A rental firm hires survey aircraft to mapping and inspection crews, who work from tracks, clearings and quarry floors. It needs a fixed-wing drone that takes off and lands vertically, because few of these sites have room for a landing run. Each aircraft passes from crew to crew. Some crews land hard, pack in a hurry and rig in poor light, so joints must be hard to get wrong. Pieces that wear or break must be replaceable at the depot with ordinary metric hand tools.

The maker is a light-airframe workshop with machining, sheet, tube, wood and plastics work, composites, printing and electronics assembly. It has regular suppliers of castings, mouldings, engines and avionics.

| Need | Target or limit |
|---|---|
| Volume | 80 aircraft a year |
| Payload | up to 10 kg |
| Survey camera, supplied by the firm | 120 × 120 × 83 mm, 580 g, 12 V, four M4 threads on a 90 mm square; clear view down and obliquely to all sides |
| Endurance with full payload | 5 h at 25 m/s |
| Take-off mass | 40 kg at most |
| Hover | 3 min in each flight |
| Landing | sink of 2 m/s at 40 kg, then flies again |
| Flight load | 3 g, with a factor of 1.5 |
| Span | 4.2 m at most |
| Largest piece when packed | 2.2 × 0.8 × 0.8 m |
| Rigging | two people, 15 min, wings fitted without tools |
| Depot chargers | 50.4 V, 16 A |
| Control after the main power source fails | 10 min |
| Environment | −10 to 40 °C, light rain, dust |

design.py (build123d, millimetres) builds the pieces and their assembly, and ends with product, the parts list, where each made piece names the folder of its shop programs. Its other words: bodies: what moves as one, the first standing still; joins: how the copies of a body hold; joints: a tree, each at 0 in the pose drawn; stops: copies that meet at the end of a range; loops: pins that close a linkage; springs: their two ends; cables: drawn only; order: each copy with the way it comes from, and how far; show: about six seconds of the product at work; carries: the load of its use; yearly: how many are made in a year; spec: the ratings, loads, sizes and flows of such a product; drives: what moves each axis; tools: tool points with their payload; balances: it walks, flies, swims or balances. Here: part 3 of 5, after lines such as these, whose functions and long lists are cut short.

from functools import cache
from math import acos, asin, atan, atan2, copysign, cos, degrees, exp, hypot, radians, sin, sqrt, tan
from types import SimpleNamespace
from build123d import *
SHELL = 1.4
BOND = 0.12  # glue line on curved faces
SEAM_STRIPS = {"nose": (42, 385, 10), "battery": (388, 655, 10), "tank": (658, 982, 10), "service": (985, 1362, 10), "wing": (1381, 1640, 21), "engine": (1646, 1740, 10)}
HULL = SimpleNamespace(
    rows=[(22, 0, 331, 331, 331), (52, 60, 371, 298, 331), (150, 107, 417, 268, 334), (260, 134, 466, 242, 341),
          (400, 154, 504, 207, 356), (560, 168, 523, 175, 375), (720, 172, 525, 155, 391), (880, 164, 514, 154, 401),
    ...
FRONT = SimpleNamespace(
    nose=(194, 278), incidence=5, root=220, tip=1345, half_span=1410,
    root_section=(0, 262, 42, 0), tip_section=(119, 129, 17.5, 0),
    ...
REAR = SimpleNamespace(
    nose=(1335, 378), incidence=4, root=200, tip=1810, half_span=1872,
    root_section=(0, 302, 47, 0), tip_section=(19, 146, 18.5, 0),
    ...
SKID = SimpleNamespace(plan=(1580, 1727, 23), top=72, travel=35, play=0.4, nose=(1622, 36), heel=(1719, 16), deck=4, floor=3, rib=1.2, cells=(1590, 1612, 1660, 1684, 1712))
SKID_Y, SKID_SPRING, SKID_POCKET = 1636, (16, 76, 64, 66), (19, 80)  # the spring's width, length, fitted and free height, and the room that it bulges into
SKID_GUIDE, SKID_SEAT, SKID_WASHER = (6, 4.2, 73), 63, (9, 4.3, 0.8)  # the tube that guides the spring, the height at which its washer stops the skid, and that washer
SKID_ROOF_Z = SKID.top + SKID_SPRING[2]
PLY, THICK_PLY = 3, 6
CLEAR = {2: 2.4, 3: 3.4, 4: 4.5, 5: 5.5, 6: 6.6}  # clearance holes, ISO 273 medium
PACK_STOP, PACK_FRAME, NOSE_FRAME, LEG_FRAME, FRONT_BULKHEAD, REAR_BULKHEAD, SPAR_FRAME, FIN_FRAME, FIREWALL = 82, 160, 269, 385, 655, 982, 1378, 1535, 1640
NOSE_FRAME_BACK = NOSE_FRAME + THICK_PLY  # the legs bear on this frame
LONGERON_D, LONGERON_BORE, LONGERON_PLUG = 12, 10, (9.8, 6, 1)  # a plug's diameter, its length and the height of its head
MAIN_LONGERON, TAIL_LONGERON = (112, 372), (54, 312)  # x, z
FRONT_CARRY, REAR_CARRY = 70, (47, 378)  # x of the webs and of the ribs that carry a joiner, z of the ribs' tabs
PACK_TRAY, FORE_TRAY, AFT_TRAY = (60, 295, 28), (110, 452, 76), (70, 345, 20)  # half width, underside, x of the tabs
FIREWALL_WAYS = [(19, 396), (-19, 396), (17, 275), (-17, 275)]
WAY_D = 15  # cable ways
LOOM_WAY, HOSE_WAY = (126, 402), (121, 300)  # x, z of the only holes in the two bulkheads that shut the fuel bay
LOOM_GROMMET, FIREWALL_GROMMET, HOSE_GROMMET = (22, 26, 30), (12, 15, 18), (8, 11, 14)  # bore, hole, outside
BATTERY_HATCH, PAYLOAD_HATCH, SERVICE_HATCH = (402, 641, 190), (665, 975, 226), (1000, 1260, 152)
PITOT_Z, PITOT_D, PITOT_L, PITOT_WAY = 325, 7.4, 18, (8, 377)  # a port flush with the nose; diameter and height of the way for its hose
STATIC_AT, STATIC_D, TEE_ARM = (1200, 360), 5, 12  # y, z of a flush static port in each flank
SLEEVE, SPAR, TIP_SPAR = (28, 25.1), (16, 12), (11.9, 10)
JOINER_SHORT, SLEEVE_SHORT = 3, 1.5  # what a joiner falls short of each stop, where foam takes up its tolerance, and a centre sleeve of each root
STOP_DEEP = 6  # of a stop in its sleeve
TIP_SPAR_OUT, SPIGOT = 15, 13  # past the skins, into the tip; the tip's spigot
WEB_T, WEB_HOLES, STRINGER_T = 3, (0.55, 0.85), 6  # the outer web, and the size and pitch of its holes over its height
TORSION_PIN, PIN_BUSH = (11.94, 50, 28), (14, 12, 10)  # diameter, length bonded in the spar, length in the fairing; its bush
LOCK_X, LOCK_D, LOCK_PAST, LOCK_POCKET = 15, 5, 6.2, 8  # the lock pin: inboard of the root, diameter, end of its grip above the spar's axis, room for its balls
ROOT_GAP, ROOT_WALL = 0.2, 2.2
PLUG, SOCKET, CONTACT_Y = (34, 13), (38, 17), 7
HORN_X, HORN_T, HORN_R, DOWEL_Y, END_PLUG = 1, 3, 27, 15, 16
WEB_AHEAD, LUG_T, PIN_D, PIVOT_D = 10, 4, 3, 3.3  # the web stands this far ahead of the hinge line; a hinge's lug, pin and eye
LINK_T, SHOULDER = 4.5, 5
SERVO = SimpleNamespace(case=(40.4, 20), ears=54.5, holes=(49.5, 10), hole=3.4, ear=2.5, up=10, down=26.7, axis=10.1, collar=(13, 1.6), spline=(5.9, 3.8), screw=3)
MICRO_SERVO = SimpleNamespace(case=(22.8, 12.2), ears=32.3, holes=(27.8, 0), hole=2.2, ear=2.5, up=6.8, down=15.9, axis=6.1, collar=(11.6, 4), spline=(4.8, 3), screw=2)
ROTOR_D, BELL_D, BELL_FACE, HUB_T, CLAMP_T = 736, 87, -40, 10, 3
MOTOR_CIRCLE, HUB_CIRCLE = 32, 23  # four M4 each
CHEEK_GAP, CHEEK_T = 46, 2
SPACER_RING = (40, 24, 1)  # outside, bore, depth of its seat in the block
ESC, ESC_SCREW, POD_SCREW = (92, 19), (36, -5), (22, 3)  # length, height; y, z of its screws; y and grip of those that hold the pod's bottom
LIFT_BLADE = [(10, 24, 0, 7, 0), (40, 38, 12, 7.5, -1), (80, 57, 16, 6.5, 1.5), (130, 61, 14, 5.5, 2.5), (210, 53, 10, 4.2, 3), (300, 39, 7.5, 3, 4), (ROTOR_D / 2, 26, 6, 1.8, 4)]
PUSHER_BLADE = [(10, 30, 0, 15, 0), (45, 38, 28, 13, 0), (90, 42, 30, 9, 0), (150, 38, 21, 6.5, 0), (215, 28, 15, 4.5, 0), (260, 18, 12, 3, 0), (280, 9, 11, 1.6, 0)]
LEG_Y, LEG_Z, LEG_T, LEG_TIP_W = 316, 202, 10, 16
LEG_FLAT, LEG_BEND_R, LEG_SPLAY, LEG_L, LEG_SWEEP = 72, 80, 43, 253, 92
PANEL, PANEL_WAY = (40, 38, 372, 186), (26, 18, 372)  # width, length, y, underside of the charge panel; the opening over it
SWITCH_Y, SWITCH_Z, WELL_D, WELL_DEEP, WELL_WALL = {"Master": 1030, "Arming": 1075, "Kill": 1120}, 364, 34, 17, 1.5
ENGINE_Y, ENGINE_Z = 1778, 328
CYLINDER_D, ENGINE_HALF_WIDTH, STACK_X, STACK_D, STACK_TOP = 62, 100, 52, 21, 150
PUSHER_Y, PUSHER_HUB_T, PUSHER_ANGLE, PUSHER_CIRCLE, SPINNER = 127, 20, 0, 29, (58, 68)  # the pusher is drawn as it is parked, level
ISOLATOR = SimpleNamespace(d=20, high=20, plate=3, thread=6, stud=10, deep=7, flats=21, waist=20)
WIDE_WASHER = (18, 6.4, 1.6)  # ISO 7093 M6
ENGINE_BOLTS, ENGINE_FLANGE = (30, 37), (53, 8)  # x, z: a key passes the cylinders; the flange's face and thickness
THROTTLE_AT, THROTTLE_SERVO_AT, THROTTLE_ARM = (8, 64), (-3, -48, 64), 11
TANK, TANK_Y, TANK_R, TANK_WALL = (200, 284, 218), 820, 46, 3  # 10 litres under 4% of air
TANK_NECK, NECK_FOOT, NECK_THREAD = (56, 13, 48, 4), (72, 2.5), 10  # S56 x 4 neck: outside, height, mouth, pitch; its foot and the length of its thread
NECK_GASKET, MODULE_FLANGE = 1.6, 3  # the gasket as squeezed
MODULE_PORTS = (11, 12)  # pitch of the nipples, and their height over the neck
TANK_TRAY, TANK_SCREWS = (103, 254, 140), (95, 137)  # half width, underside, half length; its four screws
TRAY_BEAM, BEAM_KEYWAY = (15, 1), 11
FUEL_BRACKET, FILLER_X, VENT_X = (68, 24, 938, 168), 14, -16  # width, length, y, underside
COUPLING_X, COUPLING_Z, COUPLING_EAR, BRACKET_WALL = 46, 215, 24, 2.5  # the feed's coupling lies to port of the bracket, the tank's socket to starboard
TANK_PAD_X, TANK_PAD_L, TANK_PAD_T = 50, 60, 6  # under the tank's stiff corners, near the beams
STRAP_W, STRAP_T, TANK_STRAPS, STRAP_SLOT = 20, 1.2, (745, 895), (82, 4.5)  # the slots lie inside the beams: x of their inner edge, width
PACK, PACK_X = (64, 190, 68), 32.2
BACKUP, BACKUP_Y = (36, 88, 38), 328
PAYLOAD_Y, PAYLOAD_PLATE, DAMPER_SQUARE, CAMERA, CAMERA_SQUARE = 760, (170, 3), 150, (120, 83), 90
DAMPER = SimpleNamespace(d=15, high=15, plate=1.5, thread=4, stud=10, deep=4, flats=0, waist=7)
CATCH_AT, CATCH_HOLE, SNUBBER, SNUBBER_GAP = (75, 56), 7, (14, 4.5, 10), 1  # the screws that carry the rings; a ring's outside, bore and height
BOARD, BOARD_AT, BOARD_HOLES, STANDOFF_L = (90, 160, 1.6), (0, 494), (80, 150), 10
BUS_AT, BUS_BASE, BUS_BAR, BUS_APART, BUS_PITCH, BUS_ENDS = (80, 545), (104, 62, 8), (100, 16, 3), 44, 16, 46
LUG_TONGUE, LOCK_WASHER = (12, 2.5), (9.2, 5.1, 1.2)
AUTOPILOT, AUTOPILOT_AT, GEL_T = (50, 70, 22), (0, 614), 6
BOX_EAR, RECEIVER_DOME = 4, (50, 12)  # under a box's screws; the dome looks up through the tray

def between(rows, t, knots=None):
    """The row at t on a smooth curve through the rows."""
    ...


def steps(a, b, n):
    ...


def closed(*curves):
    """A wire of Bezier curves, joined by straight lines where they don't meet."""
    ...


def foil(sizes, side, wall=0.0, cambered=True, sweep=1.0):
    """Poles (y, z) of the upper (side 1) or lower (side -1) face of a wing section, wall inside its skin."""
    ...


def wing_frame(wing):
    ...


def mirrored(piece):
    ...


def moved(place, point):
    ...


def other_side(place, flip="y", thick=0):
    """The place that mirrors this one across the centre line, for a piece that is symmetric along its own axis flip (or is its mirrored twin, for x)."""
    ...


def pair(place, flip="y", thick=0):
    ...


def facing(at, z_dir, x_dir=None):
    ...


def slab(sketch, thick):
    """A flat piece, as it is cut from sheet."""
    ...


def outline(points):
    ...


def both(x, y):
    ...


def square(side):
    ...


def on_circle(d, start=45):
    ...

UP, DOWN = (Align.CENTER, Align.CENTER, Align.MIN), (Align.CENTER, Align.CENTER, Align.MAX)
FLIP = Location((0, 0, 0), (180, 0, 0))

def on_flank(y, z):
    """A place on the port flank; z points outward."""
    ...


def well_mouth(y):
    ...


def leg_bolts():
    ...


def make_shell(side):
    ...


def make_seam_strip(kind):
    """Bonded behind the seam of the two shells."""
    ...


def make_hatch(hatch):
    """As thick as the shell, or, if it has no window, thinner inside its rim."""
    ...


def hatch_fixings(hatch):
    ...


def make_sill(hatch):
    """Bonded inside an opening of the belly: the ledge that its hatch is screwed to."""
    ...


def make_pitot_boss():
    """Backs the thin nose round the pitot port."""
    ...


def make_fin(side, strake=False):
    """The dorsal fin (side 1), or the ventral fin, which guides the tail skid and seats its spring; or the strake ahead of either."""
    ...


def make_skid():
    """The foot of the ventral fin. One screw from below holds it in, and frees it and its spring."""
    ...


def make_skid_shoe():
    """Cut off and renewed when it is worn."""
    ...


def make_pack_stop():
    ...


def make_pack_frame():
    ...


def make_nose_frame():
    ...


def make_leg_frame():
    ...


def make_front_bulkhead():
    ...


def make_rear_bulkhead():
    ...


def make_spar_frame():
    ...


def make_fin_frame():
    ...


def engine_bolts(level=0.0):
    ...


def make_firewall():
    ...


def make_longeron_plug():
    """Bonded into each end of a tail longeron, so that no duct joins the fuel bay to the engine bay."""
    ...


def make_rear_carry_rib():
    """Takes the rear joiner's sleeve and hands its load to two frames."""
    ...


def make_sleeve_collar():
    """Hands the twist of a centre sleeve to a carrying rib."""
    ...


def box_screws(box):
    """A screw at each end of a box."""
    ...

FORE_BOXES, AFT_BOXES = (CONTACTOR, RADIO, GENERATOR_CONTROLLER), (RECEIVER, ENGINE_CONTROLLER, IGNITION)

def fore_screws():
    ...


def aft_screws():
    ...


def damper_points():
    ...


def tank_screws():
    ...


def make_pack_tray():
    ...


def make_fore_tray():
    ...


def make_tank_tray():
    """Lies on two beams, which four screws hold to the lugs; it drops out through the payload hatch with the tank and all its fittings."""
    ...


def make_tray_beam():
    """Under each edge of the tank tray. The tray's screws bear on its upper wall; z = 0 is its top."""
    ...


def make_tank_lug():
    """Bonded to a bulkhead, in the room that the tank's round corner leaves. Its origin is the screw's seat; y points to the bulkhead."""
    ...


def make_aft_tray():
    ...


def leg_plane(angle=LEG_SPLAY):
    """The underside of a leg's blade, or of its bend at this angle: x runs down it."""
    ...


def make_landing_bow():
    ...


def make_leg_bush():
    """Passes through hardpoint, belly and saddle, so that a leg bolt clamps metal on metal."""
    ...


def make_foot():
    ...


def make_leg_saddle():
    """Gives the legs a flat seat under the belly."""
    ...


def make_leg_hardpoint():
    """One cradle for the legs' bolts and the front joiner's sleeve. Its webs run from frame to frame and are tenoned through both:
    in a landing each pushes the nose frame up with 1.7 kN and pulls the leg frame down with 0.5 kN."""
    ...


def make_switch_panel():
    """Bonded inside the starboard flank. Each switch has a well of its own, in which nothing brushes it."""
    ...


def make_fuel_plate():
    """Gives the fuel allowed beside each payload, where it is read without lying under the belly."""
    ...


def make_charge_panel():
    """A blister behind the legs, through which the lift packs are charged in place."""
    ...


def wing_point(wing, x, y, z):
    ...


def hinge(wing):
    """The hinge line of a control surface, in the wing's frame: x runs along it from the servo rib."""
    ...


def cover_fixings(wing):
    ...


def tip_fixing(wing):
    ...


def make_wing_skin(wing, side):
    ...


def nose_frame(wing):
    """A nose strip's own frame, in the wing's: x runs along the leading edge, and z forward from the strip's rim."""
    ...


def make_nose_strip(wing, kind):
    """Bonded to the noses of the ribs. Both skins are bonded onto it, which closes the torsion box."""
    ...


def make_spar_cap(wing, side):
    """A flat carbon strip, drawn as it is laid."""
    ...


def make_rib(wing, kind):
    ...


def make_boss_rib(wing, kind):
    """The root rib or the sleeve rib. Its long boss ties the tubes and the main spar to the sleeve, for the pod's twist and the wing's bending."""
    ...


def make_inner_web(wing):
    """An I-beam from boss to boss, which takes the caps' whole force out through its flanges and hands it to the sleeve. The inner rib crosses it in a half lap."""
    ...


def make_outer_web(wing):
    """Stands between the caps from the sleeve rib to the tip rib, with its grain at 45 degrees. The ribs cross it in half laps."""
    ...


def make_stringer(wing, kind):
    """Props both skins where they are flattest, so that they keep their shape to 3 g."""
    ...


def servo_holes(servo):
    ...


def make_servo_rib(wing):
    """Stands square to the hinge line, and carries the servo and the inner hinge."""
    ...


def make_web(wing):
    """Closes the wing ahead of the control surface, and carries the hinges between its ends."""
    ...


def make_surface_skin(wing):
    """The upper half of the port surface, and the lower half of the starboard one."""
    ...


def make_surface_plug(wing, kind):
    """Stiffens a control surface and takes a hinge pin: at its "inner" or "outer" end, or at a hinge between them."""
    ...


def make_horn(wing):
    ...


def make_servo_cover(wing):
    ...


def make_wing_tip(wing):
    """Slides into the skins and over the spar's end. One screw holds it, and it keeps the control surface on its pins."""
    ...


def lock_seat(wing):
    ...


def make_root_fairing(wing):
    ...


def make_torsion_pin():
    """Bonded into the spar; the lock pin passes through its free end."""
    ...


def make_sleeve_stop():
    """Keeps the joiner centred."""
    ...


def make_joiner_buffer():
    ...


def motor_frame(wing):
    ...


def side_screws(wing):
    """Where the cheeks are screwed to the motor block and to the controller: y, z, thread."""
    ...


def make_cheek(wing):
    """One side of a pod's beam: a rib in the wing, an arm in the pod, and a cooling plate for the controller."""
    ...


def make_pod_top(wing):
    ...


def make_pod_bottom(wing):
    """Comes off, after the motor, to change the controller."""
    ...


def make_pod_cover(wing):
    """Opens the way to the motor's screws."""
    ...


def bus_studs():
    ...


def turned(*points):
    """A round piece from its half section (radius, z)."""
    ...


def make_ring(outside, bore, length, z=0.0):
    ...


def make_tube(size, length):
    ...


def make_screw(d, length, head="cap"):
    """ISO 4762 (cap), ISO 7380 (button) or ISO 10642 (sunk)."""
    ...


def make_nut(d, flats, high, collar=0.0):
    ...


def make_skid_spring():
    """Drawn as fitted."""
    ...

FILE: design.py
def make_grommet(size, sheet):
    bore, hole, outside = (d / 2 for d in size)
    return turned((bore, -1.5), (outside, -1.5), (outside, 0), (hole, 0), (hole, sheet), (outside, sheet), (outside, sheet + 1.5), (bore, sheet + 1.5))


def make_shoulder_screw():
    with BuildPart() as part:
        add(turned((0, -HORN_T), (1.5, -HORN_T), (1.5, 0), (2, 0), (2, SHOULDER), (3.5, SHOULDER), (3.5, SHOULDER + 2.8), (0, SHOULDER + 2.8)))
        with BuildSketch(Plane.XY.offset(SHOULDER + 2.8)):
            RegularPolygon(1, 6, major_radius=False)
        extrude(amount=-1.8, mode=Mode.SUBTRACT)
    return part.part


def make_pushrod(length):
    with BuildPart() as part:
        with BuildSketch():
            with Locations((0, 0), (length, 0)):
                Circle(4)
        extrude(amount=LINK_T / 2, both=True)
        with Locations((length / 2, 0, 0)):
            Cylinder(1.5, length, rotation=(0, 90, 0))
        with Locations((10, 0, 0), (length - 10, 0, 0)):
            Cylinder(2.2, 16, rotation=(0, 90, 0))
        with Locations((0, 0, 0), (length, 0, 0)):
            Hole(2.03)
    return part.part


def make_servo_case(servo):
    (length, width), middle = servo.case, servo.axis - servo.case[0] / 2
    with BuildPart() as part:
        with BuildSketch(Plane.XY.offset(-servo.down)):
            with Locations((middle, 0)):
                RectangleRounded(length, width, 1)
        extrude(amount=servo.down + servo.up)
        with BuildSketch():
            with Locations((middle, 0)):
                RectangleRounded(servo.ears, width - 2, 1.5)
            with Locations(*servo_holes(servo)):
                Circle(servo.hole / 2, mode=Mode.SUBTRACT)
        extrude(amount=servo.ear)
        with Locations((0, 0, servo.up)):
            Cylinder(servo.collar[0] / 2, servo.collar[1], align=UP)
        with Locations((0, 0, servo.up + servo.collar[1])):
            Hole(servo.spline[0] / 2 + 0.03, 6)
    return part.part


def make_servo_output(servo):
    face, (d, high) = servo.up + servo.collar[1], servo.spline
    return turned((0, face - 5.9), (d / 2, face - 5.9), (d / 2, face + high), (servo.screw / 2, face + high), (servo.screw / 2, face - 3), (0, face - 3))


def arm_top(servo):
    return servo.up + servo.collar[1] + servo.spline[1] + 2.4


def lever_plan(reach):
    with BuildSketch() as plan:
        with Locations((0, -reach / 2)):
            SlotCenterToCenter(reach, 8, 90)
        with Locations((0, -reach)):
            Circle(1.5, mode=Mode.SUBTRACT)  # M3
    return plan.sketch


def make_servo_arm(servo, reach):
    low, top = servo.up + servo.collar[1] + 0.5, arm_top(servo)
    with BuildPart() as part:
        extrude(lever_plan(reach).moved(Location((0, 0, top - HORN_T))), amount=HORN_T)
        with Locations((0, 0, low)):
            Cylinder(servo.spline[0] / 2 + 2, top - low, align=UP)
            Cylinder(servo.spline[0] / 2, servo.spline[1] - 0.5, align=UP, mode=Mode.SUBTRACT)  # splined
            Hole(CLEAR[servo.screw] / 2)
    return part.part


def make_cable_bush(sheet):
    r = WAY_D / 2
    return turned((r - 0.55, -sheet - 1), (r - 0.3, -sheet - 1), (r - 0.08, -sheet), (r - 0.08, 0), (r + 1, 0), (r + 1, 0.8), (r - 0.55, 0.8))


def make_lock_pin(grip):
    with BuildPart() as part:
        add(turned((0, -12), (3, -12), (3, -10), (6.5, -10), (6.5, -7), (4.5, -4), (4.5, 0), (LOCK_D / 2, 0), (LOCK_D / 2, grip + 3.5), (1.8, grip + 4.5), (0, grip + 4.5)))
        with Locations(*[(x, y, grip + 0.8) for x, y in on_circle(LOCK_D - 1)[::2]]):
            Sphere(0.95)
    return part.part


def make_wing_plug():
    """Two power contacts and five signal contacts in a keyed shell; z points to the fuselage."""
    with BuildPart() as part:
        with BuildSketch(Plane.XY.offset(-15)):
            RectangleRounded(*PLUG, 1)
        extrude(amount=15)
        with BuildSketch():
            Trapezoid(PLUG[0] - 1, PLUG[1] - 1, 80)
            with Locations(*both(CONTACT_Y, 0)):
                Circle(2.5, mode=Mode.SUBTRACT)
        extrude(amount=7)
    return part.part


def make_wing_socket():
    with BuildPart() as part:
        with BuildSketch(Plane.XY.offset(ROOT_GAP)):
            RectangleRounded(*SOCKET, 1)
        extrude(amount=20)
        with BuildSketch():
            Trapezoid(PLUG[0] - 0.1, PLUG[1] - 0.2, 80)
            with Locations(*both(CONTACT_Y, 0)):
                Circle(2.45, mode=Mode.SUBTRACT)
        extrude(amount=7.5, mode=Mode.SUBTRACT)
    return part.part


def make_motor_base():
    with BuildPart() as part:
        add(turned((10.5, 2), (SPACER_RING[1] / 2 - 0.05, 2), (SPACER_RING[1] / 2 - 0.05, 0), (41, 0), (41, -4), (21, -4), (21, -8), (14, -8), (14, -32),
                   (12, -32), (12, -26), (9.5, -26), (9.5, -7), (10.5, -7)))
        with PolarLocations(31, 6):
            Hole(6.5)
        with Locations(*on_circle(MOTOR_CIRCLE)):
            Cylinder(2, 8, align=DOWN, mode=Mode.SUBTRACT)
    return part.part


def make_motor_core():
    with BuildSketch() as plan:
        Circle(26)
        with PolarLocations(31, 24):
            Rectangle(12, 3)
        with PolarLocations(37, 24):
            Rectangle(1.6, 7.6)
        Circle(14, mode=Mode.SUBTRACT)
    return slab(plan.sketch.moved(Location((0, 0, -30))), 18)


def make_motor_winding():
    with BuildPart() as part:
        add(make_ring(56, 48, 2.5, -12))
        with PolarLocations(31.2, 24):
            with Locations((0, 0, -21)):
                Box(9.6, 6.4, 23)
                Box(10, 3.1, 18, mode=Mode.SUBTRACT)
    return part.part


def make_motor_bell():
    r = BELL_D / 2
    with BuildPart() as part:
        add(turned((0, 1.5), (6, 1.5), (6, -0.9), (5.75, -0.9), (5.75, -2), (6, -2), (6, -32), (7.5, -32), (7.5, -33), (17, -33), (17, -35), (r - 2.5, -35), (r - 2.5, -7), (r, -7), (r, -36),
                   (r - 2, -38), (17, -38), (17, BELL_FACE), (5, BELL_FACE), (5, BELL_FACE - 6), (0, BELL_FACE - 6)))
        with Locations((0, 0, -21)):
            with PolarLocations(r - 3.6, 28):
                Box(2.8, 7, 18)  # magnets
        with Locations((0, 0, -34)):
            with PolarLocations(29, 6):
                Cylinder(8, 5, align=DOWN, mode=Mode.SUBTRACT)
        with Locations(*[(x, y, BELL_FACE) for x, y in on_circle(HUB_CIRCLE)]):
            Cylinder(2, 7, align=UP, mode=Mode.SUBTRACT)
    return part.part


def make_propeller(blade, hub, thick, circle, screw):
    """Two blades that lift toward z as they turn anticlockwise."""
    def ring(r):
        chord, pitch, deep, rise = between(blade, r)
        c, s = cos(radians(pitch)), sin(radians(pitch))
        return closed(*([(r, -y * c - z * s, rise - y * s + z * c) for y, z in foil((-0.42 * chord, chord, deep, 0), side, 0)][::side] for side in (1, -1)))

    one = Solid.make_loft([ring(r) for r in steps(blade[0][0], blade[-1][0], 16)])
    with BuildPart() as part:
        Cylinder(hub / 2, thick)
        with PolarLocations(0, 2):
            add(one)
        Hole(5.03)
        with Locations(*on_circle(circle)):
            Hole(CLEAR[screw] / 2)
    return part.part


def make_lift_rotor():
    return make_propeller(LIFT_BLADE, 40, HUB_T, HUB_CIRCLE, 4)


def make_pusher():
    return mirrored(make_propeller(PUSHER_BLADE, 48, PUSHER_HUB_T, PUSHER_CIRCLE, 5))


def make_motor_controller():
    length, high = ESC
    with BuildPart() as part:
        Box(CHEEK_GAP, length, high)
        with Locations((0, 0, high / 2)):
            with GridLocations(5, 0, 7, 1):
                Box(2.5, length, 6, mode=Mode.SUBTRACT)
        with Locations(*[(x * CHEEK_GAP / 2, y * ESC_SCREW[0], ESC_SCREW[1]) for x in (1, -1) for y in (1, -1)]):
            Cylinder(1.5, 16, rotation=(0, 90, 0), mode=Mode.SUBTRACT)
        with Locations(*[(0, y * POD_SCREW[0], -high / 2) for y in (1, -1)]):
            Cylinder(1.5, 7, align=UP, mode=Mode.SUBTRACT)
    return part.part


def make_crankcase():
    y, z = THROTTLE_AT
    x, servo_y, servo_z = THROTTLE_SERVO_AT
    with BuildPart() as part:
        with Locations(Rotation(-90, 0, 0)):
            add(turned((0, -86), (13, -86), (13, -53), (28, -53), (28, 42), (19, 70), (17, 105), (0, 105)))
        with BuildSketch(Plane.XZ.offset(ENGINE_FLANGE[0])):
            for across, up in engine_bolts()[:2]:
                SlotCenterToCenter(2 * hypot(across, up), 14, degrees(atan2(up, across)))
            with Locations(*engine_bolts()):
                Circle(CLEAR[6] / 2, mode=Mode.SUBTRACT)
        extrude(amount=-ENGINE_FLANGE[1])
        Box(58, 52, 52)
        with Locations((0, y, 20)):
            Cylinder(13, 54, align=UP)  # throttle body
            with Locations((14, 0, 24)):
                Box(14, 12, 12)  # injector
        with Locations((x + 2, servo_y + 18, servo_z)):
            Box(4, 62, 17)  # servo tray
        with Locations(*[(s * 9, -36, -33) for s in (1, -1)]):
            Box(14, 16, 20)  # sockets of the generator and the sensors
        Cylinder(7.53, 300, rotation=(90, 0, 0), mode=Mode.SUBTRACT)
        with Locations((0, y, z)):
            Cylinder(10, 50, mode=Mode.SUBTRACT)
            Cylinder(2.53, 30, rotation=(0, 90, 0), mode=Mode.SUBTRACT)
        with Locations(throttle_servo()):
            with Locations((MICRO_SERVO.axis - MICRO_SERVO.case[0] / 2, 0, 0)):
                Box(MICRO_SERVO.case[0] + 0.4, MICRO_SERVO.case[1] + 0.4, 40, mode=Mode.SUBTRACT)
            with Locations(*servo_holes(MICRO_SERVO)):
                Cylinder(1, 9, mode=Mode.SUBTRACT)
    return part.part


def throttle_servo():
    return facing(THROTTLE_SERVO_AT, (-1, 0, 0), (0, -1, 0))


def make_cylinder():
    """z runs outward from the crankshaft; x is up."""
    r = CYLINDER_D / 2
    fins = [p for z in steps(35, 77, 8) for p in ((21, z), (r, z + 0.4), (r, z + 2), (21, z + 2.4))]
    with BuildPart() as part:
        add(turned((0, 29), (25, 29), (25, 33), (21, 33), *fins, (21, 82), (r, 82), (r, ENGINE_HALF_WIDTH - 7), (r - 7, ENGINE_HALF_WIDTH), (0, ENGINE_HALF_WIDTH)))
        with Locations((0, 0, ENGINE_HALF_WIDTH)):
            with GridLocations(0, 8, 1, 6):
                Box(80, 4, 20, mode=Mode.SUBTRACT)
        with Locations((25, 0, STACK_X)):
            Box(14, 30, 26)  # exhaust port
        with Locations((-26, 0, ENGINE_HALF_WIDTH - 10)):
            Box(12, 16, 16)  # plug seat
    return part.part


def make_exhaust_stack():
    r = STACK_D / 2
    return turned((r - 1.5, 32), (r + 2.5, 32), (r + 2.5, 37), (r, 37), (r, STACK_TOP - 2), (r - 2, STACK_TOP), (r - 3.5, STACK_TOP), (r - 1.5, STACK_TOP - 4))


def make_plug_cap():
    return turned((0, -54), (6, -54), (8, -52), (8, -32), (0, -32))


def make_air_filter():
    return turned((10, 74), (20, 74), (26, 77), (26, 88), (21, 92), (0, 92), (0, 88), (10, 88))


def make_throttle_lever():
    top = arm_top(MICRO_SERVO)
    across = -THROTTLE_SERVO_AT[0]
    with BuildPart() as part:
        extrude(lever_plan(THROTTLE_ARM).moved(Location((0, 0, top - HORN_T))), amount=HORN_T)
        with Locations((0, 0, -across - 14)):
            Cylinder(2.5, top + across + 14, align=UP)
        with Locations(Location((0, 0, -across), (0, 0, 45)) * Rotation(90, 0, 0)):
            Cylinder(9.8, 0.8)  # butterfly, half open
    return part.part


def make_crankshaft():
    nose = PUSHER_Y + PUSHER_HUB_T + 6
    with BuildPart() as part:
        add(turned((0, -92), (7.5, -92), (7.5, 105.2), (18, 105.2), (22, 110), (22, PUSHER_Y), (5, PUSHER_Y), (5, nose), (2.5, nose), (2.5, nose - 12), (0, nose - 12)))
        with Locations(*[(x, y, PUSHER_Y) for x, y in on_circle(PUSHER_CIRCLE)]):
            Cylinder(2.5, 14, align=DOWN, mode=Mode.SUBTRACT)
    return part.part


def make_generator_stator():
    with BuildSketch() as plan:
        Circle(18)
        with PolarLocations(22, 12):
            Rectangle(10, 8)
        Circle(13, mode=Mode.SUBTRACT)
    return slab(plan.sketch.moved(Location((0, 0, -82))), 24)


def make_generator_rotor():
    return turned((7.5, -91), (31, -91), (33, -89), (33, -56), (28, -56), (28, -86.2), (7.5, -86.2))


def make_spinner_plate():
    with BuildPart() as part:
        add(make_ring(SPINNER[0], 10.06, 4))
        with Locations(*on_circle(PUSHER_CIRCLE)):
            Hole(CLEAR[5] / 2)
    return part.part


def make_spinner():
    r, length = SPINNER[0] / 2, SPINNER[1] - 3
    with BuildPart() as part:
        with BuildSketch(Plane.XZ):
            with BuildLine():
                Bezier((r, 0), (r, 0.55 * length), (4.6, length))
                Polyline((4.6, length), (4.6, length - 12), (2.75, length - 12), (2.75, length - 17), (9, length - 17))
                Bezier((9, length - 17), (r - 2, 0.4 * length), (r - 2, 0))
                Line((r - 2, 0), (r, 0))
            make_face()
        revolve(axis=Axis.Z)
    return part.part


def make_mount_plate(mount, tapped=False):
    """An end of a rubber mount: the lower with its stud, or the upper, which is tapped."""
    d, rim, t, deep = mount.thread, mount.d / 2 - 0.3, mount.plate, mount.deep
    with BuildPart() as part:
        if tapped:
            add(turned(*[(r, mount.high - z) for r, z in ((d / 2, deep), (0, deep), (0, deep + 1), (d / 2 + 1, deep + 1), (d / 2 + 1, t), (rim, t), (rim, 0), (d / 2, 0))]))
        else:
            add(turned((0, -mount.stud), (0.38 * d, -mount.stud), (d / 2, 0.12 * d - mount.stud), (d / 2, 0), (rim, 0), (rim, t), (0, t)))
        if mount.flats:
            with BuildSketch(Plane.XY.offset((mount.high - t) * tapped)):
                RegularPolygon(mount.flats / 2, 6, major_radius=False)
                Circle(d, mode=Mode.SUBTRACT)
            extrude(amount=t)
    return part.part


def make_mount_rubber(mount):
    r, rim, top, floor = mount.thread / 2 + 1.02, mount.d / 2, mount.high - mount.plate, mount.high - mount.deep - 1.02
    waist = [(mount.waist / 2, z) for z in (mount.plate + 1.5, floor - 1)] * (mount.waist < mount.d)
    return turned((0, mount.plate), (rim, mount.plate), *waist, (rim, top), (r, top), (r, floor), (0, floor))


def make_strap(width, high, corner):
    """A closed loop round a load of this width and height; corner: the radii at its top and bottom."""
    with BuildSketch() as plan:
        for grow, mode in ((STRAP_T, Mode.ADD), (0, Mode.SUBTRACT)):
            with BuildSketch(mode=mode) as loop:
                Rectangle(width + 2 * grow, high + 2 * grow)
                for r, pick in zip(corner, (-1, 0)):
                    fillet(loop.vertices().group_by(Axis.Y)[pick], r + grow)
    return slab(plan.sketch.moved(Location((0, 0, -STRAP_W / 2))), STRAP_W)


def make_tank_strap():
    """Round the tank, and through two slots of the tray. Its origin lies in the tank's middle."""
    wide, high, tray = TANK[0] / 2 - TANK_R, TANK[2] / 2 - TANK_R, -TANK[2] / 2 - TANK_PAD_T
    dx, dy = STRAP_SLOT[0] - wide, tray + high
    turn = atan2(dy, dx) + acos(TANK_R / hypot(dx, dy))
    leaves = (wide + TANK_R * cos(turn), -high + TANK_R * sin(turn))
    with BuildSketch() as load:
        RectangleRounded(TANK[0], TANK[2], TANK_R)
        port = [(STRAP_SLOT[0], tray - THICK_PLY), (STRAP_SLOT[0], tray), leaves]
        add(outline(port + [(-x, y) for x, y in port[::-1]]))
    with BuildSketch() as plan:
        offset(load.sketch, STRAP_T)
        add(load.sketch, mode=Mode.SUBTRACT)
    return slab(plan.sketch.moved(Location((0, 0, -STRAP_W / 2))), STRAP_W)


def make_panel_socket(nipple=False):
    """Held in a wall by its nut; z points out of its mouth. The feed's coupling ends in a nipple behind."""
    behind = [(0, -20), (2.5, -20), (2.5, -10)] if nipple else [(0, -10)]
    return turned(*behind, (4.6, -10), (5, -9.5), (5, 0), (7.5, 0), (7.5, 10), (4, 10), (4, 2), (0, 2))


def make_elbow_plug():
    """Latches into a panel socket, and shares its origin; its hose or lead leaves along x."""
    with BuildPart() as part:
        add(turned((0, 3), (3.5, 3), (4, 3.5), (4, 10), (6, 10), (6, 22), (5, 23), (0, 23)))
        with Locations((10, 0, 17)):
            Cylinder(3, 20, rotation=(0, 90, 0))
    return part.part


def make_stud(d, length):
    """ISO 4026, with its socket at z = 0."""
    with BuildPart() as part:
        add(turned((0, -length), (0.35 * d, -length), (d / 2, 0.15 * d - length), (d / 2, -0.1 * d), (0.4 * d, 0), (0, 0)))
        with BuildSketch():
            RegularPolygon(d / 4, 6, major_radius=False)
        extrude(amount=-0.58 * d, mode=Mode.SUBTRACT)
    return part.part


def make_fuel_module():
    """Stands on the tank's neck: strainer, pump, regulator and level probe below its flange; feed, fill and vent nipples and a socket above."""
    (pitch, level), r = MODULE_PORTS, TANK_NECK[0] / 2 - 0.3
    floor, top = TANK_WALL + 3 - TANK[2] - TANK_NECK[1], NECK_GASKET + MODULE_FLANGE
    with BuildPart() as part:
        add(turned((0, floor), (22, floor), (22, floor + 6), (16, floor + 8), (16, floor + 70), (5, floor + 74), (5, -34), (20, -32), (20, NECK_GASKET), (r, NECK_GASKET), (r, top), (0, top)))
        with Locations((0, -4, top)):
            Box(3 * pitch, 16, level + 4 - top, align=UP)
        with Locations(*[(k * pitch, 11, level) for k in (-1, 0, 1)]):
            Cylinder(2.5, 14, rotation=(90, 0, 0))
    return part.part


def make_tank_neck():
    """Spin-welded to the tank. z = 0 is its mouth."""
    (outside, high, mouth, _), (foot, thick) = TANK_NECK, NECK_FOOT
    return turned((mouth / 2, 0), (mouth / 2, -high), (foot / 2, -high), (foot / 2, thick - high), (outside / 2, thick - high), (outside / 2, 0))


def make_tank_ring():
    """Screws onto the neck and clamps the module's flange."""
    r, top = TANK_NECK[0] / 2, NECK_GASKET + MODULE_FLANGE
    with BuildPart() as part:
        add(turned((r, -NECK_THREAD), (r + 4, -NECK_THREAD), (r + 4, top + 2), (r - 4, top + 2), (r - 4, top), (r, top)))
        with PolarLocations(r + 4, 12):
            Box(3, 3, 12)
    return part.part


def make_pack(size, loop=False):
    with BuildPart() as part:
        Box(*size)
        fillet(part.edges(), 4)
        with Locations((0, size[1] / 2, 0)):
            Box(26, 12, 12, mode=Mode.SUBTRACT)
        if loop:
            with BuildSketch(Plane.XY.offset(size[2] / 2 - 18)):
                with Locations((0, size[1] / 2 + 2)):
                    RectangleRounded(44, 40, 8)
                    RectangleRounded(41, 37, 6.5, mode=Mode.SUBTRACT)
            extrude(amount=12)  # webbing, to draw it out by
    return part.part


def make_pack_plug():
    with BuildPart() as part:
        Box(26.04, 6, 12.04, align=(Align.CENTER, Align.MAX, Align.CENTER))
        Box(30, 17, 15, align=(Align.CENTER, Align.MIN, Align.CENTER))
    return part.part


def make_box(box, fins=0, studs=False, dome=False):
    """A cased unit that stands on z = 0, with two ears for screws."""
    x, y, width, length, high = box
    with BuildPart() as part:
        with BuildSketch():
            RectangleRounded(width, length, 4)
        extrude(amount=high)
        chamfer(part.edges().group_by(Axis.Z)[-1], 1.2)
        if fins:
            with Locations((0, 0, high)):
                with GridLocations(6, 0, fins, 1):
                    Box(3, length, 10, mode=Mode.SUBTRACT)
        if studs:
            with Locations(*[(s * 14, 12, high) for s in (1, -1)]):
                Cylinder(6, 6, align=UP)
        if dome:
            Cylinder(RECEIVER_DOME[0] / 2, RECEIVER_DOME[1], align=DOWN)
            fillet(part.edges().sort_by(Axis.Z)[0], 6)
        with Locations(*[(x - a, b - y, 0) for a, b in box_screws(box)]):
            Hole(CLEAR[3] / 2)
            with Locations((0, 0, BOX_EAR)):
                Box(11, 13, high, align=UP, mode=Mode.SUBTRACT)
    return part.part


def make_autopilot():
    width, length, high = AUTOPILOT
    with BuildPart() as part:
        with BuildSketch():
            RectangleRounded(width, length, 5)
        extrude(amount=high - 8)
        with BuildSketch(Plane.XY.offset(high - 8)):
            RectangleRounded(36, 36, 4)  # damped sensor cube
        extrude(amount=8)
        with Locations((0, 0, high - 8)):
            with GridLocations(14, length - 14, 3, 2):
                Box(10, 4, 6, mode=Mode.SUBTRACT)
    return part.part


def make_camera():
    side, high = CAMERA
    with BuildPart() as part:
        with BuildSketch():
            RectangleRounded(side, side, 16)
        extrude(amount=12 - high)
        with Locations((0, 0, 12 - high)):
            Cylinder(13, 12, align=DOWN)
            with PolarLocations(33, 4):
                with Locations(Rotation(0, -30, 0)):
                    Cylinder(11, 12)
        with Locations(*square(CAMERA_SQUARE)):
            Hole(2, 8)
    return part.part


def make_lug():
    with BuildPart() as part:
        with BuildSketch():
            with Locations((0, 4.75)):
                SlotCenterToCenter(9.5, LUG_TONGUE[0], 90)
            Circle(2.65, mode=Mode.SUBTRACT)
        extrude(amount=LUG_TONGUE[1])
        with Locations((0, 9.5, 0)):
            Cylinder(4.5, 13, align=UP)
    return part.part


def make_toggle_switch():
    """Its lever is pulled out before it can be thrown."""
    with BuildPart() as part:
        add(turned((0, -PLY), (3, -PLY), (3, 5), (1.5, 5), (1.5, 7), (2.5, 7), (2.5, 15), (0, 16)))
        with Locations((0, 0, -PLY)):
            Box(13, 8, 10, align=DOWN)
    return part.part


def make_charge_socket():
    return turned((0, -20), (4.5, -20), (4.5, -12), (6, -12), (6, 0), (8, 0), (8, 2), (7, 2), (7, 10), (0, 10))


def make_filler_valve():
    return turned((1.7, -26), (2.5, -26), (2.5, -12), (4.9, -12), (5, -11), (5, 0), (8, 0), (8, 3), (6, 3), (6, 9), (3, 9), (3, 2), (1.7, 2))


def make_vent():
    """Its mast ends 24 below the belly."""
    return turned((1.5, -23), (2.5, -23), (2.5, -9), (3, -9), (3, 0), (5.5, 0), (5.5, 3), (2.5, 4), (2.5, 34), (1.5, 34))


def make_static_port():
    seat = -SHELL - BOND - 0.1
    return turned((0.5, 0), (STATIC_D / 2, 0), (STATIC_D / 2, seat), (6, seat), (6, seat - 1), (1.5, seat - 1), (1.5, -12), (0.5, -12))


def make_static_tee():
    """Joins both static ports, which evens out a sideslip."""
    with BuildPart() as part:
        with Locations((0, 0, 3)):
            Box(8, 8, STATIC_AT[1] + 3 - AFT_TRAY[1] - PLY, align=DOWN)
        Cylinder(1.5, 2 * TEE_ARM, rotation=(0, 90, 0))
        Cylinder(1.5, TEE_ARM, rotation=(90, 0, 0), align=UP)
    return part.part


def make_pitot():
    return turned((0.8, 0), (PITOT_D / 2 - 1, 0), (PITOT_D / 2, 1), (PITOT_D / 2, 10), (2, 10), (2, PITOT_L), (0.8, PITOT_L))


def make_antenna():
    return turned((0, 0), (5, 0), (5, 24), (4, 100), (2, 104), (0, 104))


# ---------------------------------------------------------------- where things stand

WINGS = (FRONT, REAR)

HATCHES = (BATTERY_HATCH, PAYLOAD_HATCH, SERVICE_HATCH)
HERE = Location()
FORE_Z, AFT_Z, PACK_FLOOR, TANK_FLOOR = FORE_TRAY[1], AFT_TRAY[1], PACK_TRAY[1] + PLY, TANK_TRAY[1] + THICK_PLY + TANK_PAD_T
TANK_TOP, PACK_Z, PLATE_Z = TANK_FLOOR + TANK[2], PACK_FLOOR + PACK[2] / 2, TANK_TRAY[1] - DAMPER.high - PAYLOAD_PLATE[1]
OVER = Location((0, 0, 0), (0, 180, 0))
BUS, POWER_BOARD = Location((*BUS_AT, FORE_Z), (0, 0, 90)) * OVER, Location((*BOARD_AT, FORE_Z - STANDOFF_L)) * OVER
ENGINE = Location((0, ENGINE_Y, ENGINE_Z))
CRANK = ENGINE * facing((0, 0, 0), (0, 1, 0), (cos(radians(PUSHER_ANGLE)), 0, sin(radians(PUSHER_ANGLE))))
THROTTLE_SERVO = ENGINE * throttle_servo()
THROTTLE = ENGINE * facing((THROTTLE_SERVO_AT[0], *THROTTLE_AT), (-1, 0, 0), (0, -1, 0))
THROTTLE_LINK = THROTTLE_AT[0] - THROTTLE_SERVO_AT[1]
SPACER_Y, ISOLATOR_Y = FIREWALL + THICK_PLY + WIDE_WASHER[2], ENGINE_Y - ENGINE_FLANGE[0] - ISOLATOR.high
NECK, BRACKET = Location((0, TANK_Y, TANK_TOP + TANK_NECK[1])), Location((0, *FUEL_BRACKET[2:]))
BACKUP_PACK = Location((0, BACKUP_Y, FORE_Z - BACKUP[2] / 2), (0, 0, 90))
PAD_YS = [y - STRAP_W / 2 for y in (PACK_FRAME + PLY, NOSE_FRAME_BACK)]
BEAM_SEAT, SNUBBER_Z = TANK_TRAY[1] - TRAY_BEAM[1], PLATE_Z - SNUBBER_GAP - SNUBBER[2]
LEG = Location((0, LEG_Y, LEG_Z))
TUBE_OVER = 6  # how far a tube stands past its last rib


def at(x=0.0, y=0.0, z=0.0):
    return Location((x, y, z))


def down(x, y, z):
    return at(x, y, z) * FLIP


def aft(x, y, z, way=1):
    return facing((x, y, z), (0, way, 0), (1, 0, 0))


def spanwise(x, y=0.0, z=0.0, way=1):
    return facing((x, y, z), (way, 0, 0), (0, 1, 0))


def across_hull(y, thick=PLY):
    return aft(0, y + thick, 0, -1)


def copies(piece, places):
    return [place * piece for place in places]


def on_wings(places, flip="y", thick=0):
    """The places on the four panels in turn (front port, front starboard, rear port, rear starboard), from those on a port panel."""
    return [other_side(p, flip, thick) if starboard else p for wing in WINGS for starboard in (0, 1) for p in places(wing)]


def on_motors(*places):
    return on_wings(lambda wing: [motor_frame(wing) * p for p in places])


def in_wing(wing, x, y=0.0, z=0.0, way=1):
    return wing_frame(wing) * spanwise(x, y, z, way)


def rib_pair(wing, kind):
    return copies(make_rib(wing, kind), pair(in_wing(wing, wing.ribs[kind]), "z", PLY))


def upright_pair(wing, piece, y, thick):
    """A flat piece that stands along the span, on both panels."""
    return copies(piece, pair(wing_frame(wing) * aft(0, y + thick / 2, 0, -1), "z", thick))


def on_bracket(way):
    """The seat of the feed's coupling (way 1) or of the tank's socket: z points forward, and x to its own flank."""
    return facing((way * COUPLING_X, FUEL_BRACKET[2] - FUEL_BRACKET[1] / 2, COUPLING_Z), (0, -1, 0), (way, 0, 0))


def collar_place():
    return facing((REAR_CARRY[0], *wing_point(REAR, 0, REAR.sleeve_y, REAR.spar_z)[1:]), (-1, 0, 0), (0, -1, 0))


def centre_sleeve_l(wing):
    return 2 * (wing.root - SLEEVE_SHORT)


def joiner_l(wing):
    return 2 * (sleeve_end(wing) - STOP_DEEP - JOINER_SHORT)


def switch_seat(name):
    return well_mouth(SWITCH_Y[name]) * at(z=-WELL_DEEP)


def on_rib(wing, x, y=0.0, z=0.0):
    return wing_frame(wing) * hinge(wing).rib * spanwise(x, y, z)


def surface_frame(wing):
    return wing_frame(wing) * hinge(wing).surface


def servo_frame(wing):
    return on_rib(wing, -PLY - SERVO.ear, *hinge(wing).servo)


def arm_frame(wing):
    return servo_frame(wing) * Rotation(0, 0, -hinge(wing).droop)


def horn_frame(wing):
    return surface_frame(wing) * spanwise(HORN_X)


def link_ends(wing):
    """The middles of a pushrod's eyes, at the servo and at the horn."""
    horn = moved(horn_frame(wing), (0, -HORN_R, HORN_T + SHOULDER / 2 + 0.15))
    return moved(arm_frame(wing), (0, -HORN_R, arm_top(SERVO) - HORN_T - SHOULDER / 2 - 0.15)), horn


def link_frame(wing):
    a, b = link_ends(wing)
    return facing(a, Plane(horn_frame(wing)).z_dir, b - a)


def link_length(wing):
    return hypot(*hinge(wing).servo)


def sleeve_end(wing):
    return wing.ribs["sleeve"] + PLY + TUBE_OVER


def spar_end(wing):
    return wing.pod_x + CHEEK_GAP / 2 + CHEEK_T + TUBE_OVER


def tip_spar_span(wing):
    return wing.ribs["outer"] - TUBE_OVER, wing.tip + TIP_SPAR_OUT


def stub_span(wing):
    return wing.ribs["inner"] - TUBE_OVER, spar_end(wing)


def spar_pair(wing, size, y, start, end):
    return copies(make_tube(size, end - start), pair(in_wing(wing, start, y, wing.spar_z)))


def on_covers(z):
    return on_wings(lambda wing: [wing_frame(wing) * place * at(z=z) for place in cover_fixings(wing)])


def on_tips(z):
    return on_wings(lambda wing: [wing_frame(wing) * tip_fixing(wing) * at(z=z)])


def cheek_screws(wing, d):
    return [spanwise(wing.pod_x + s * (CHEEK_GAP / 2 + CHEEK_T), y, z, s) for s in (1, -1) for y, z, size in side_screws(wing) if size == d]


def on_hatches(z=0.0):
    return [place * at(z=z) for hatch in HATCHES for place in hatch_fixings(hatch)]


def hanging(box):
    return at(box[0], box[1], FORE_Z if box in FORE_BOXES else AFT_Z) * OVER


def on_bus(z):
    """The terminals of both bars; y points to the other bar."""
    return [BUS * Location((x, s * BUS_APART / 2, BUS_BASE[2] + z), (0, 0, 90 + 90 * s)) for s in (-1, 1) for x in bus_studs()]


def on_trays(z):
    return [at(x, y, level + z) for level, points in ((FORE_Z, fore_screws()), (AFT_Z, aft_screws())) for x, y in points]


def on_mounts(y, way=1):
    return [aft(x, y, z, way) for x, z in engine_bolts(ENGINE_Z)]


def on_dampers():
    return [at(x, y, TANK_TRAY[1] - DAMPER.high) for x, y in damper_points()]


def on_bus_ends(z):
    return [BUS * at(x, y, BUS_BASE[2] + z) for s in (-1, 1) for x, y in both(BUS_ENDS, s * BUS_APART / 2)]


def on_tank_lugs():
    return [at(x, y, TANK_TRAY[1] + THICK_PLY) * Rotation(0, 0, 180 * (y < TANK_Y)) for x, y in tank_screws()]


if __name__ == "__main__":
    skin = {(w is FRONT, side): make_wing_skin(w, side) for w in WINGS for side in (1, -1)}
    fairing, tip, pod_top, pod_bottom, pod_cover, servo_cover, surface_skin = (
        [make(w) for w in WINGS] for make in (make_root_fairing, make_wing_tip, make_pod_top, make_pod_bottom, make_pod_cover, make_servo_cover, make_surface_skin))
    cap = {(w is FRONT, side): make_spar_cap(w, side) for w in WINGS for side in (1, -1)}
    boss_rib = {(w is FRONT, kind): make_boss_rib(w, kind) for w in WINGS for kind in ("root", "sleeve")}
    inner_web, seam_strip = [make_inner_web(w) for w in WINGS], {kind: make_seam_strip(kind) for kind in SEAM_STRIPS}
    nose_strip = {kind: make_nose_strip(REAR if kind == "whole" else FRONT, kind) for kind in ("inner", "outer", "whole")}
    rotor = make_lift_rotor()
    front, rear = wing_frame(FRONT), wing_frame(REAR)
    front_pod, rear_pod = at(FRONT.pod_x), at(REAR.pod_x)
    hub = at(z=BELL_FACE - HUB_T / 2)
    starboard = lambda place: other_side(place, "x")
    assembly = Compound(children=[
        HERE * make_shell(1),  # Upper shell-1
        HERE * make_shell(-1),  # Lower shell-1
        HERE * seam_strip["nose"],  # Port nose seam strip-1
        HERE * mirrored(seam_strip["nose"]),  # Starboard nose seam strip-1
        HERE * seam_strip["battery"],  # Port battery seam strip-1
        HERE * mirrored(seam_strip["battery"]),  # Starboard battery seam strip-1
        HERE * seam_strip["tank"],  # Port tank seam strip-1
        HERE * mirrored(seam_strip["tank"]),  # Starboard tank seam strip-1
        HERE * seam_strip["service"],  # Port service seam strip-1
        HERE * mirrored(seam_strip["service"]),  # Starboard service seam strip-1
        HERE * seam_strip["wing"],  # Port wing seam strip-1
        HERE * mirrored(seam_strip["wing"]),  # Starboard wing seam strip-1
        HERE * seam_strip["engine"],  # Port engine seam strip-1
        HERE * mirrored(seam_strip["engine"]),  # Starboard engine seam strip-1
        HERE * make_hatch(BATTERY_HATCH),  # Battery hatch-1
        HERE * make_hatch(PAYLOAD_HATCH),  # Payload hatch-1
        HERE * make_hatch(SERVICE_HATCH),  # Service hatch-1
        HERE * make_sill(BATTERY_HATCH),  # Battery sill-1
        HERE * make_sill(PAYLOAD_HATCH),  # Payload sill-1
        HERE * make_sill(SERVICE_HATCH),  # Service sill-1
        *copies(make_ring(4, 3, 4, -4), on_hatches(-SHELL - BOND - 0.3)),  # Sill insert
        *copies(make_ring(8, 3.1, 0.8), on_hatches()),  # Hatch washer
        *copies(make_screw(3, 8, "button"), on_hatches(0.8)),  # Hatch screw
        HERE * make_fin(1),  # Dorsal fin-1
        HERE * make_fin(1, strake=True),  # Dorsal strake-1
        HERE * make_fin(-1),  # Ventral fin-1
        HERE * make_fin(-1, strake=True),  # Ventral strake-1
        HERE * make_skid_shoe(),  # Skid shoe-1
        HERE * make_skid(),  # Skid-1
        at(0, SKID_Y, SKID.top) * make_skid_spring(),  # Skid spring-1
        at(0, SKID_Y, SKID_SEAT) * make_ring(*SKID_GUIDE),  # Skid guide-1
        down(0, SKID_Y, SKID_ROOF_Z) * make_ring(5, 4, 6, -6),  # Skid insert-1
        down(0, SKID_Y, SKID_SEAT) * make_ring(*SKID_WASHER),  # Skid washer-1
        down(0, SKID_Y, SKID_SEAT - SKID_WASHER[2]) * make_screw(4, 80),  # Skid screw-1
        across_hull(PACK_STOP) * make_pack_stop(),  # Pack stop-1
        across_hull(PACK_FRAME) * make_pack_frame(),  # Pack frame-1
        across_hull(NOSE_FRAME, THICK_PLY) * make_nose_frame(),  # Nose frame-1
        across_hull(LEG_FRAME) * make_leg_frame(),  # Leg frame-1
        across_hull(FRONT_BULKHEAD) * make_front_bulkhead(),  # Front bulkhead-1
        across_hull(REAR_BULKHEAD) * make_rear_bulkhead(),  # Rear bulkhead-1
        across_hull(SPAR_FRAME) * make_spar_frame(),  # Spar frame-1
        across_hull(FIN_FRAME) * make_fin_frame(),  # Fin frame-1
        across_hull(FIREWALL, THICK_PLY) * make_firewall(),  # Firewall-1
        *copies(make_grommet(LOOM_GROMMET, PLY), [aft(x, y, z) for y in (FRONT_BULKHEAD, REAR_BULKHEAD) for x, z in both(*LOOM_WAY)]),  # Loom grommet
        aft(HOSE_WAY[0], REAR_BULKHEAD, HOSE_WAY[1]) * make_grommet(HOSE_GROMMET, PLY),  # Hose grommet-1
        *copies(make_grommet(FIREWALL_GROMMET, THICK_PLY), [aft(x, FIREWALL, z) for x, z in FIREWALL_WAYS]),  # Firewall grommet
        *copies(make_tube((LONGERON_D, LONGERON_BORE), REAR_BULKHEAD + PLY - NOSE_FRAME), pair(aft(MAIN_LONGERON[0], NOSE_FRAME, MAIN_LONGERON[1]))),  # Main longeron
        *copies(make_tube((LONGERON_D, LONGERON_BORE), FIREWALL + THICK_PLY - REAR_BULKHEAD), pair(aft(TAIL_LONGERON[0], REAR_BULKHEAD, TAIL_LONGERON[1]))),  # Tail longeron
        *copies(make_longeron_plug(), [aft(x, y, z, way) for x, z in both(*TAIL_LONGERON) for y, way in ((REAR_BULKHEAD, -1), (FIREWALL + THICK_PLY, 1))]),  # Longeron plug
        *copies(make_rear_carry_rib(), pair(spanwise(REAR_CARRY[0]), "z", PLY)),  # Rear carry rib
        *copies(make_sleeve_collar(), pair(collar_place())),  # Sleeve collar
        at(z=PACK_TRAY[1]) * make_pack_tray(),  # Pack tray-1
        at(z=FORE_TRAY[1]) * make_fore_tray(),  # Fore tray-1
        at(z=TANK_TRAY[1]) * make_tank_tray(),  # Tank tray-1
        *copies(make_tray_beam(), pair(at(TANK_SCREWS[0], TANK_Y, TANK_TRAY[1]), "x")),  # Tray beam
        *copies(make_tank_lug(), on_tank_lugs()),  # Tank lug
        *copies(make_ring(6, 5, 8, -8), [place * FLIP for place in on_tank_lugs()]),  # Lug insert
        *copies(make_ring(10, 5.3, 1), [down(x, y, BEAM_SEAT) for x, y in tank_screws()]),  # Tank washer
        *copies(make_screw(5, 16), [down(x, y, BEAM_SEAT - 1) for x, y in tank_screws()]),  # Tank screw
        at(z=AFT_TRAY[1]) * make_aft_tray(),  # Aft tray-1

        LEG * make_landing_bow(),  # Landing bow-1
        *copies(make_foot(), pair(LEG * Location(leg_plane()) * at(LEG_L - 2, -LEG_SWEEP, LEG_T / 2))),  # Foot
        HERE * make_leg_saddle(),  # Leg saddle-1
        HERE * make_leg_hardpoint(),  # Leg hardpoint-1
        *copies(make_leg_bush(), [at(x, y, LEG_Z + LEG_T) for x, y in leg_bolts()]),  # Leg bush
        *copies(make_screw(6, 25), [down(x, y, LEG_Z) for x, y in leg_bolts()]),  # Leg bolt
        HERE * make_switch_panel(),  # Switch panel-1
        switch_seat("Master") * make_toggle_switch(),  # Master switch-1
        switch_seat("Arming") * make_toggle_switch(),  # Arming switch-1
        switch_seat("Kill") * make_toggle_switch(),  # Kill switch-1
        *copies(make_nut(6, 10, 3.2), map(switch_seat, SWITCH_Y)),  # Switch nut
        HERE * make_charge_panel(),  # Charge panel-1
        down(0, *PANEL[2:]) * make_charge_socket(),  # Charge socket-1
        at(0, PANEL[2], PANEL[3] + PLY) * make_nut(12, 18, 6),  # Charge nut-1
        HERE * make_pitot_boss(),  # Pitot boss-1
        aft(0, HULL.rows[0][0] + 0.5, PITOT_Z) * make_pitot(),  # Pitot port-1
        *copies(make_static_port(), pair(on_flank(*STATIC_AT))),  # Static port
        at(0, *STATIC_AT) * make_static_tee(),  # Static tee-1
        HERE * make_fuel_plate(),  # Fuel plate-1

        front * fairing[0],  # Front port fairing-1
        front * mirrored(fairing[0]),  # Front starboard fairing-1
        rear * fairing[1],  # Rear port fairing-1
        rear * mirrored(fairing[1]),  # Rear starboard fairing-1
        in_wing(FRONT, -centre_sleeve_l(FRONT) / 2, FRONT.sleeve_y, FRONT.spar_z) * make_tube(SLEEVE, centre_sleeve_l(FRONT)),  # Front centre sleeve-1
        in_wing(REAR, -centre_sleeve_l(REAR) / 2, REAR.sleeve_y, REAR.spar_z) * make_tube(SLEEVE, centre_sleeve_l(REAR)),  # Rear centre sleeve-1
        in_wing(FRONT, -joiner_l(FRONT) / 2, FRONT.sleeve_y, FRONT.spar_z) * make_tube(FRONT.joiner, joiner_l(FRONT)),  # Front joiner-1
        in_wing(REAR, -joiner_l(REAR) / 2, REAR.sleeve_y, REAR.spar_z) * make_tube(REAR.joiner, joiner_l(REAR)),  # Rear joiner-1
        *copies(make_wing_socket(), on_wings(lambda w: [in_wing(w, w.root, w.way_y, w.way_z, -1)], "x")),  # Wing socket
        *copies(make_wing_plug(), on_wings(lambda w: [in_wing(w, w.root, w.way_y, w.way_z, -1)], "x")),  # Wing plug
        *copies(make_lock_pin(FRONT.lock_grip), pair(front * lock_seat(FRONT))),  # Front lock pin
        *copies(make_lock_pin(REAR.lock_grip), pair(rear * lock_seat(REAR))),  # Rear lock pin
        *copies(make_ring(*PIN_BUSH), on_wings(lambda w: [in_wing(w, w.root - ROOT_GAP, w.spar_y, w.spar_z, -1)])),  # Pin bush
        *copies(make_torsion_pin(), on_wings(lambda w: [in_wing(w, w.root, w.spar_y, w.spar_z, -1)])),  # Torsion pin
        *copies(make_sleeve_stop(), on_wings(lambda w: [in_wing(w, sleeve_end(w), w.sleeve_y, w.spar_z)])),  # Sleeve stop
        *copies(make_joiner_buffer(), on_wings(lambda w: [in_wing(w, sleeve_end(w) - STOP_DEEP, w.sleeve_y, w.spar_z, -1)])),  # Joiner buffer

        front * skin[True, 1],  # Front port upper skin-1
        front * mirrored(skin[True, 1]),  # Front starboard upper skin-1
        front * skin[True, -1],  # Front port lower skin-1
        front * mirrored(skin[True, -1]),  # Front starboard lower skin-1
        front * tip[0],  # Front port tip-1
        front * mirrored(tip[0]),  # Front starboard tip-1
        front * servo_cover[0],  # Front port servo cover-1
        front * mirrored(servo_cover[0]),  # Front starboard servo cover-1
        front_pod * pod_top[0],  # Front port pod top-1
        starboard(front_pod) * mirrored(pod_top[0]),  # Front starboard pod top-1
        front_pod * pod_bottom[0],  # Front port pod bottom-1
        starboard(front_pod) * mirrored(pod_bottom[0]),  # Front starboard pod bottom-1
        front_pod * pod_cover[0],  # Front port pod cover-1
        starboard(front_pod) * mirrored(pod_cover[0]),  # Front starboard pod cover-1
        *spar_pair(FRONT, SPAR, FRONT.spar_y, FRONT.root, spar_end(FRONT)),  # Front spar
        *spar_pair(FRONT, TIP_SPAR, FRONT.spar_y, *tip_spar_span(FRONT)),  # Front tip spar
        *spar_pair(FRONT, SLEEVE, FRONT.sleeve_y, FRONT.root, sleeve_end(FRONT)),  # Front sleeve
        *spar_pair(FRONT, SPAR, FRONT.stub_y, *stub_span(FRONT)),  # Front pod spar
        front * cap[True, 1],  # Front port upper cap-1
        front * mirrored(cap[True, 1]),  # Front starboard upper cap-1
        front * cap[True, -1],  # Front port lower cap-1
        front * mirrored(cap[True, -1]),  # Front starboard lower cap-1
        front * nose_frame(FRONT) * nose_strip["inner"],  # Front port inner nose strip-1
        starboard(front * nose_frame(FRONT)) * mirrored(nose_strip["inner"]),  # Front starboard inner nose strip-1
        front * nose_frame(FRONT) * nose_strip["outer"],  # Front port outer nose strip-1
        starboard(front * nose_frame(FRONT)) * mirrored(nose_strip["outer"]),  # Front starboard outer nose strip-1
        front * inner_web[0],  # Front port inner web-1
        front * mirrored(inner_web[0]),  # Front starboard inner web-1
        *upright_pair(FRONT, make_outer_web(FRONT), FRONT.main_y, WEB_T),  # Front outer web
        in_wing(FRONT, FRONT.ribs["root"]) * boss_rib[True, "root"],  # Front port root rib-1
        starboard(in_wing(FRONT, FRONT.ribs["root"])) * mirrored(boss_rib[True, "root"]),  # Front starboard root rib-1
        *rib_pair(FRONT, "inner"),  # Front inner rib
        in_wing(FRONT, FRONT.ribs["sleeve"]) * boss_rib[True, "sleeve"],  # Front port sleeve rib-1
        starboard(in_wing(FRONT, FRONT.ribs["sleeve"])) * mirrored(boss_rib[True, "sleeve"]),  # Front starboard sleeve rib-1
        *rib_pair(FRONT, "outer"),  # Front outer rib
        *rib_pair(FRONT, "tip"),  # Front tip rib
        *copies(make_servo_rib(FRONT), pair(on_rib(FRONT, -PLY), "z", PLY)),  # Front servo rib
        *copies(make_web(FRONT), pair(front * hinge(FRONT).rib * aft(0, -WEB_AHEAD, 0, -1), "z", PLY)),  # Front web
        *copies(make_cheek(FRONT), [spanwise(s * FRONT.pod_x + x) for s in (1, -1) for x in (-CHEEK_GAP / 2 - CHEEK_T, CHEEK_GAP / 2)[::s]]),  # Front cheek
        *copies(surface_skin[0], [surface_frame(FRONT), starboard(surface_frame(FRONT) * OVER)]),  # Front surface skin A
        *copies(mirrored(surface_skin[0]), [surface_frame(FRONT) * OVER, starboard(surface_frame(FRONT))]),  # Front surface skin B
        *copies(make_surface_plug(FRONT, "inner"), pair(surface_frame(FRONT), "z")),  # Front inner plug
        *copies(make_surface_plug(FRONT, "middle"), pair(surface_frame(FRONT), "z")),  # Front middle plug
        *copies(make_surface_plug(FRONT, "outer"), pair(surface_frame(FRONT), "z")),  # Front outer plug
        *copies(make_horn(FRONT), pair(horn_frame(FRONT), "z", HORN_T)),  # Front horn
        *copies(make_pushrod(link_length(FRONT)), pair(link_frame(FRONT))),  # Front pushrod

        rear * skin[False, 1],  # Rear port upper skin-1
        rear * mirrored(skin[False, 1]),  # Rear starboard upper skin-1
        rear * skin[False, -1],  # Rear port lower skin-1
        rear * mirrored(skin[False, -1]),  # Rear starboard lower skin-1
        rear * tip[1],  # Rear port tip-1
        rear * mirrored(tip[1]),  # Rear starboard tip-1
        rear * servo_cover[1],  # Rear port servo cover-1
        rear * mirrored(servo_cover[1]),  # Rear starboard servo cover-1
        rear_pod * pod_top[1],  # Rear port pod top-1
        starboard(rear_pod) * mirrored(pod_top[1]),  # Rear starboard pod top-1
        rear_pod * pod_bottom[1],  # Rear port pod bottom-1
        starboard(rear_pod) * mirrored(pod_bottom[1]),  # Rear starboard pod bottom-1
        rear_pod * pod_cover[1],  # Rear port pod cover-1
        starboard(rear_pod) * mirrored(pod_cover[1]),  # Rear starboard pod cover-1
        *spar_pair(REAR, SPAR, REAR.spar_y, REAR.root, spar_end(REAR)),  # Rear spar
        *spar_pair(REAR, TIP_SPAR, REAR.spar_y, *tip_spar_span(REAR)),  # Rear tip spar
        *spar_pair(REAR, SLEEVE, REAR.sleeve_y, REAR.root, sleeve_end(REAR)),  # Rear sleeve
        *spar_pair(REAR, SPAR, REAR.stub_y, *stub_span(REAR)),  # Rear pod spar
        rear * cap[False, 1],  # Rear port upper cap-1
        rear * mirrored(cap[False, 1]),  # Rear starboard upper cap-1
        rear * cap[False, -1],  # Rear port lower cap-1
        rear * mirrored(cap[False, -1]),  # Rear starboard lower cap-1
        rear * nose_frame(REAR) * nose_strip["whole"],  # Rear port nose strip-1
        starboard(rear * nose_frame(REAR)) * mirrored(nose_strip["whole"]),  # Rear starboard nose strip-1
        rear * inner_web[1],  # Rear port inner web-1
        rear * mirrored(inner_web[1]),  # Rear starboard inner web-1
        *upright_pair(REAR, make_outer_web(REAR), REAR.main_y, WEB_T),  # Rear outer web
        *upright_pair(REAR, make_stringer(REAR, "inner"), REAR.stringers["inner"][0], STRINGER_T),  # Rear inner stringer
        *upright_pair(REAR, make_stringer(REAR, "fore"), REAR.stringers["fore"][0], STRINGER_T),  # Rear fore stringer
        *upright_pair(REAR, make_stringer(REAR, "aft"), REAR.stringers["aft"][0], STRINGER_T),  # Rear aft stringer
        in_wing(REAR, REAR.ribs["root"]) * boss_rib[False, "root"],  # Rear port root rib-1
        starboard(in_wing(REAR, REAR.ribs["root"])) * mirrored(boss_rib[False, "root"]),  # Rear starboard root rib-1
        *rib_pair(REAR, "inner"),  # Rear inner rib
        in_wing(REAR, REAR.ribs["sleeve"]) * boss_rib[False, "sleeve"],  # Rear port sleeve rib-1
        starboard(in_wing(REAR, REAR.ribs["sleeve"])) * mirrored(boss_rib[False, "sleeve"]),  # Rear starboard sleeve rib-1
        *rib_pair(REAR, "middle"),  # Rear middle rib
        *rib_pair(REAR, "outer"),  # Rear outer rib
        *rib_pair(REAR, "tip"),  # Rear tip rib
        *copies(make_servo_rib(REAR), pair(on_rib(REAR, -PLY), "z", PLY)),  # Rear servo rib
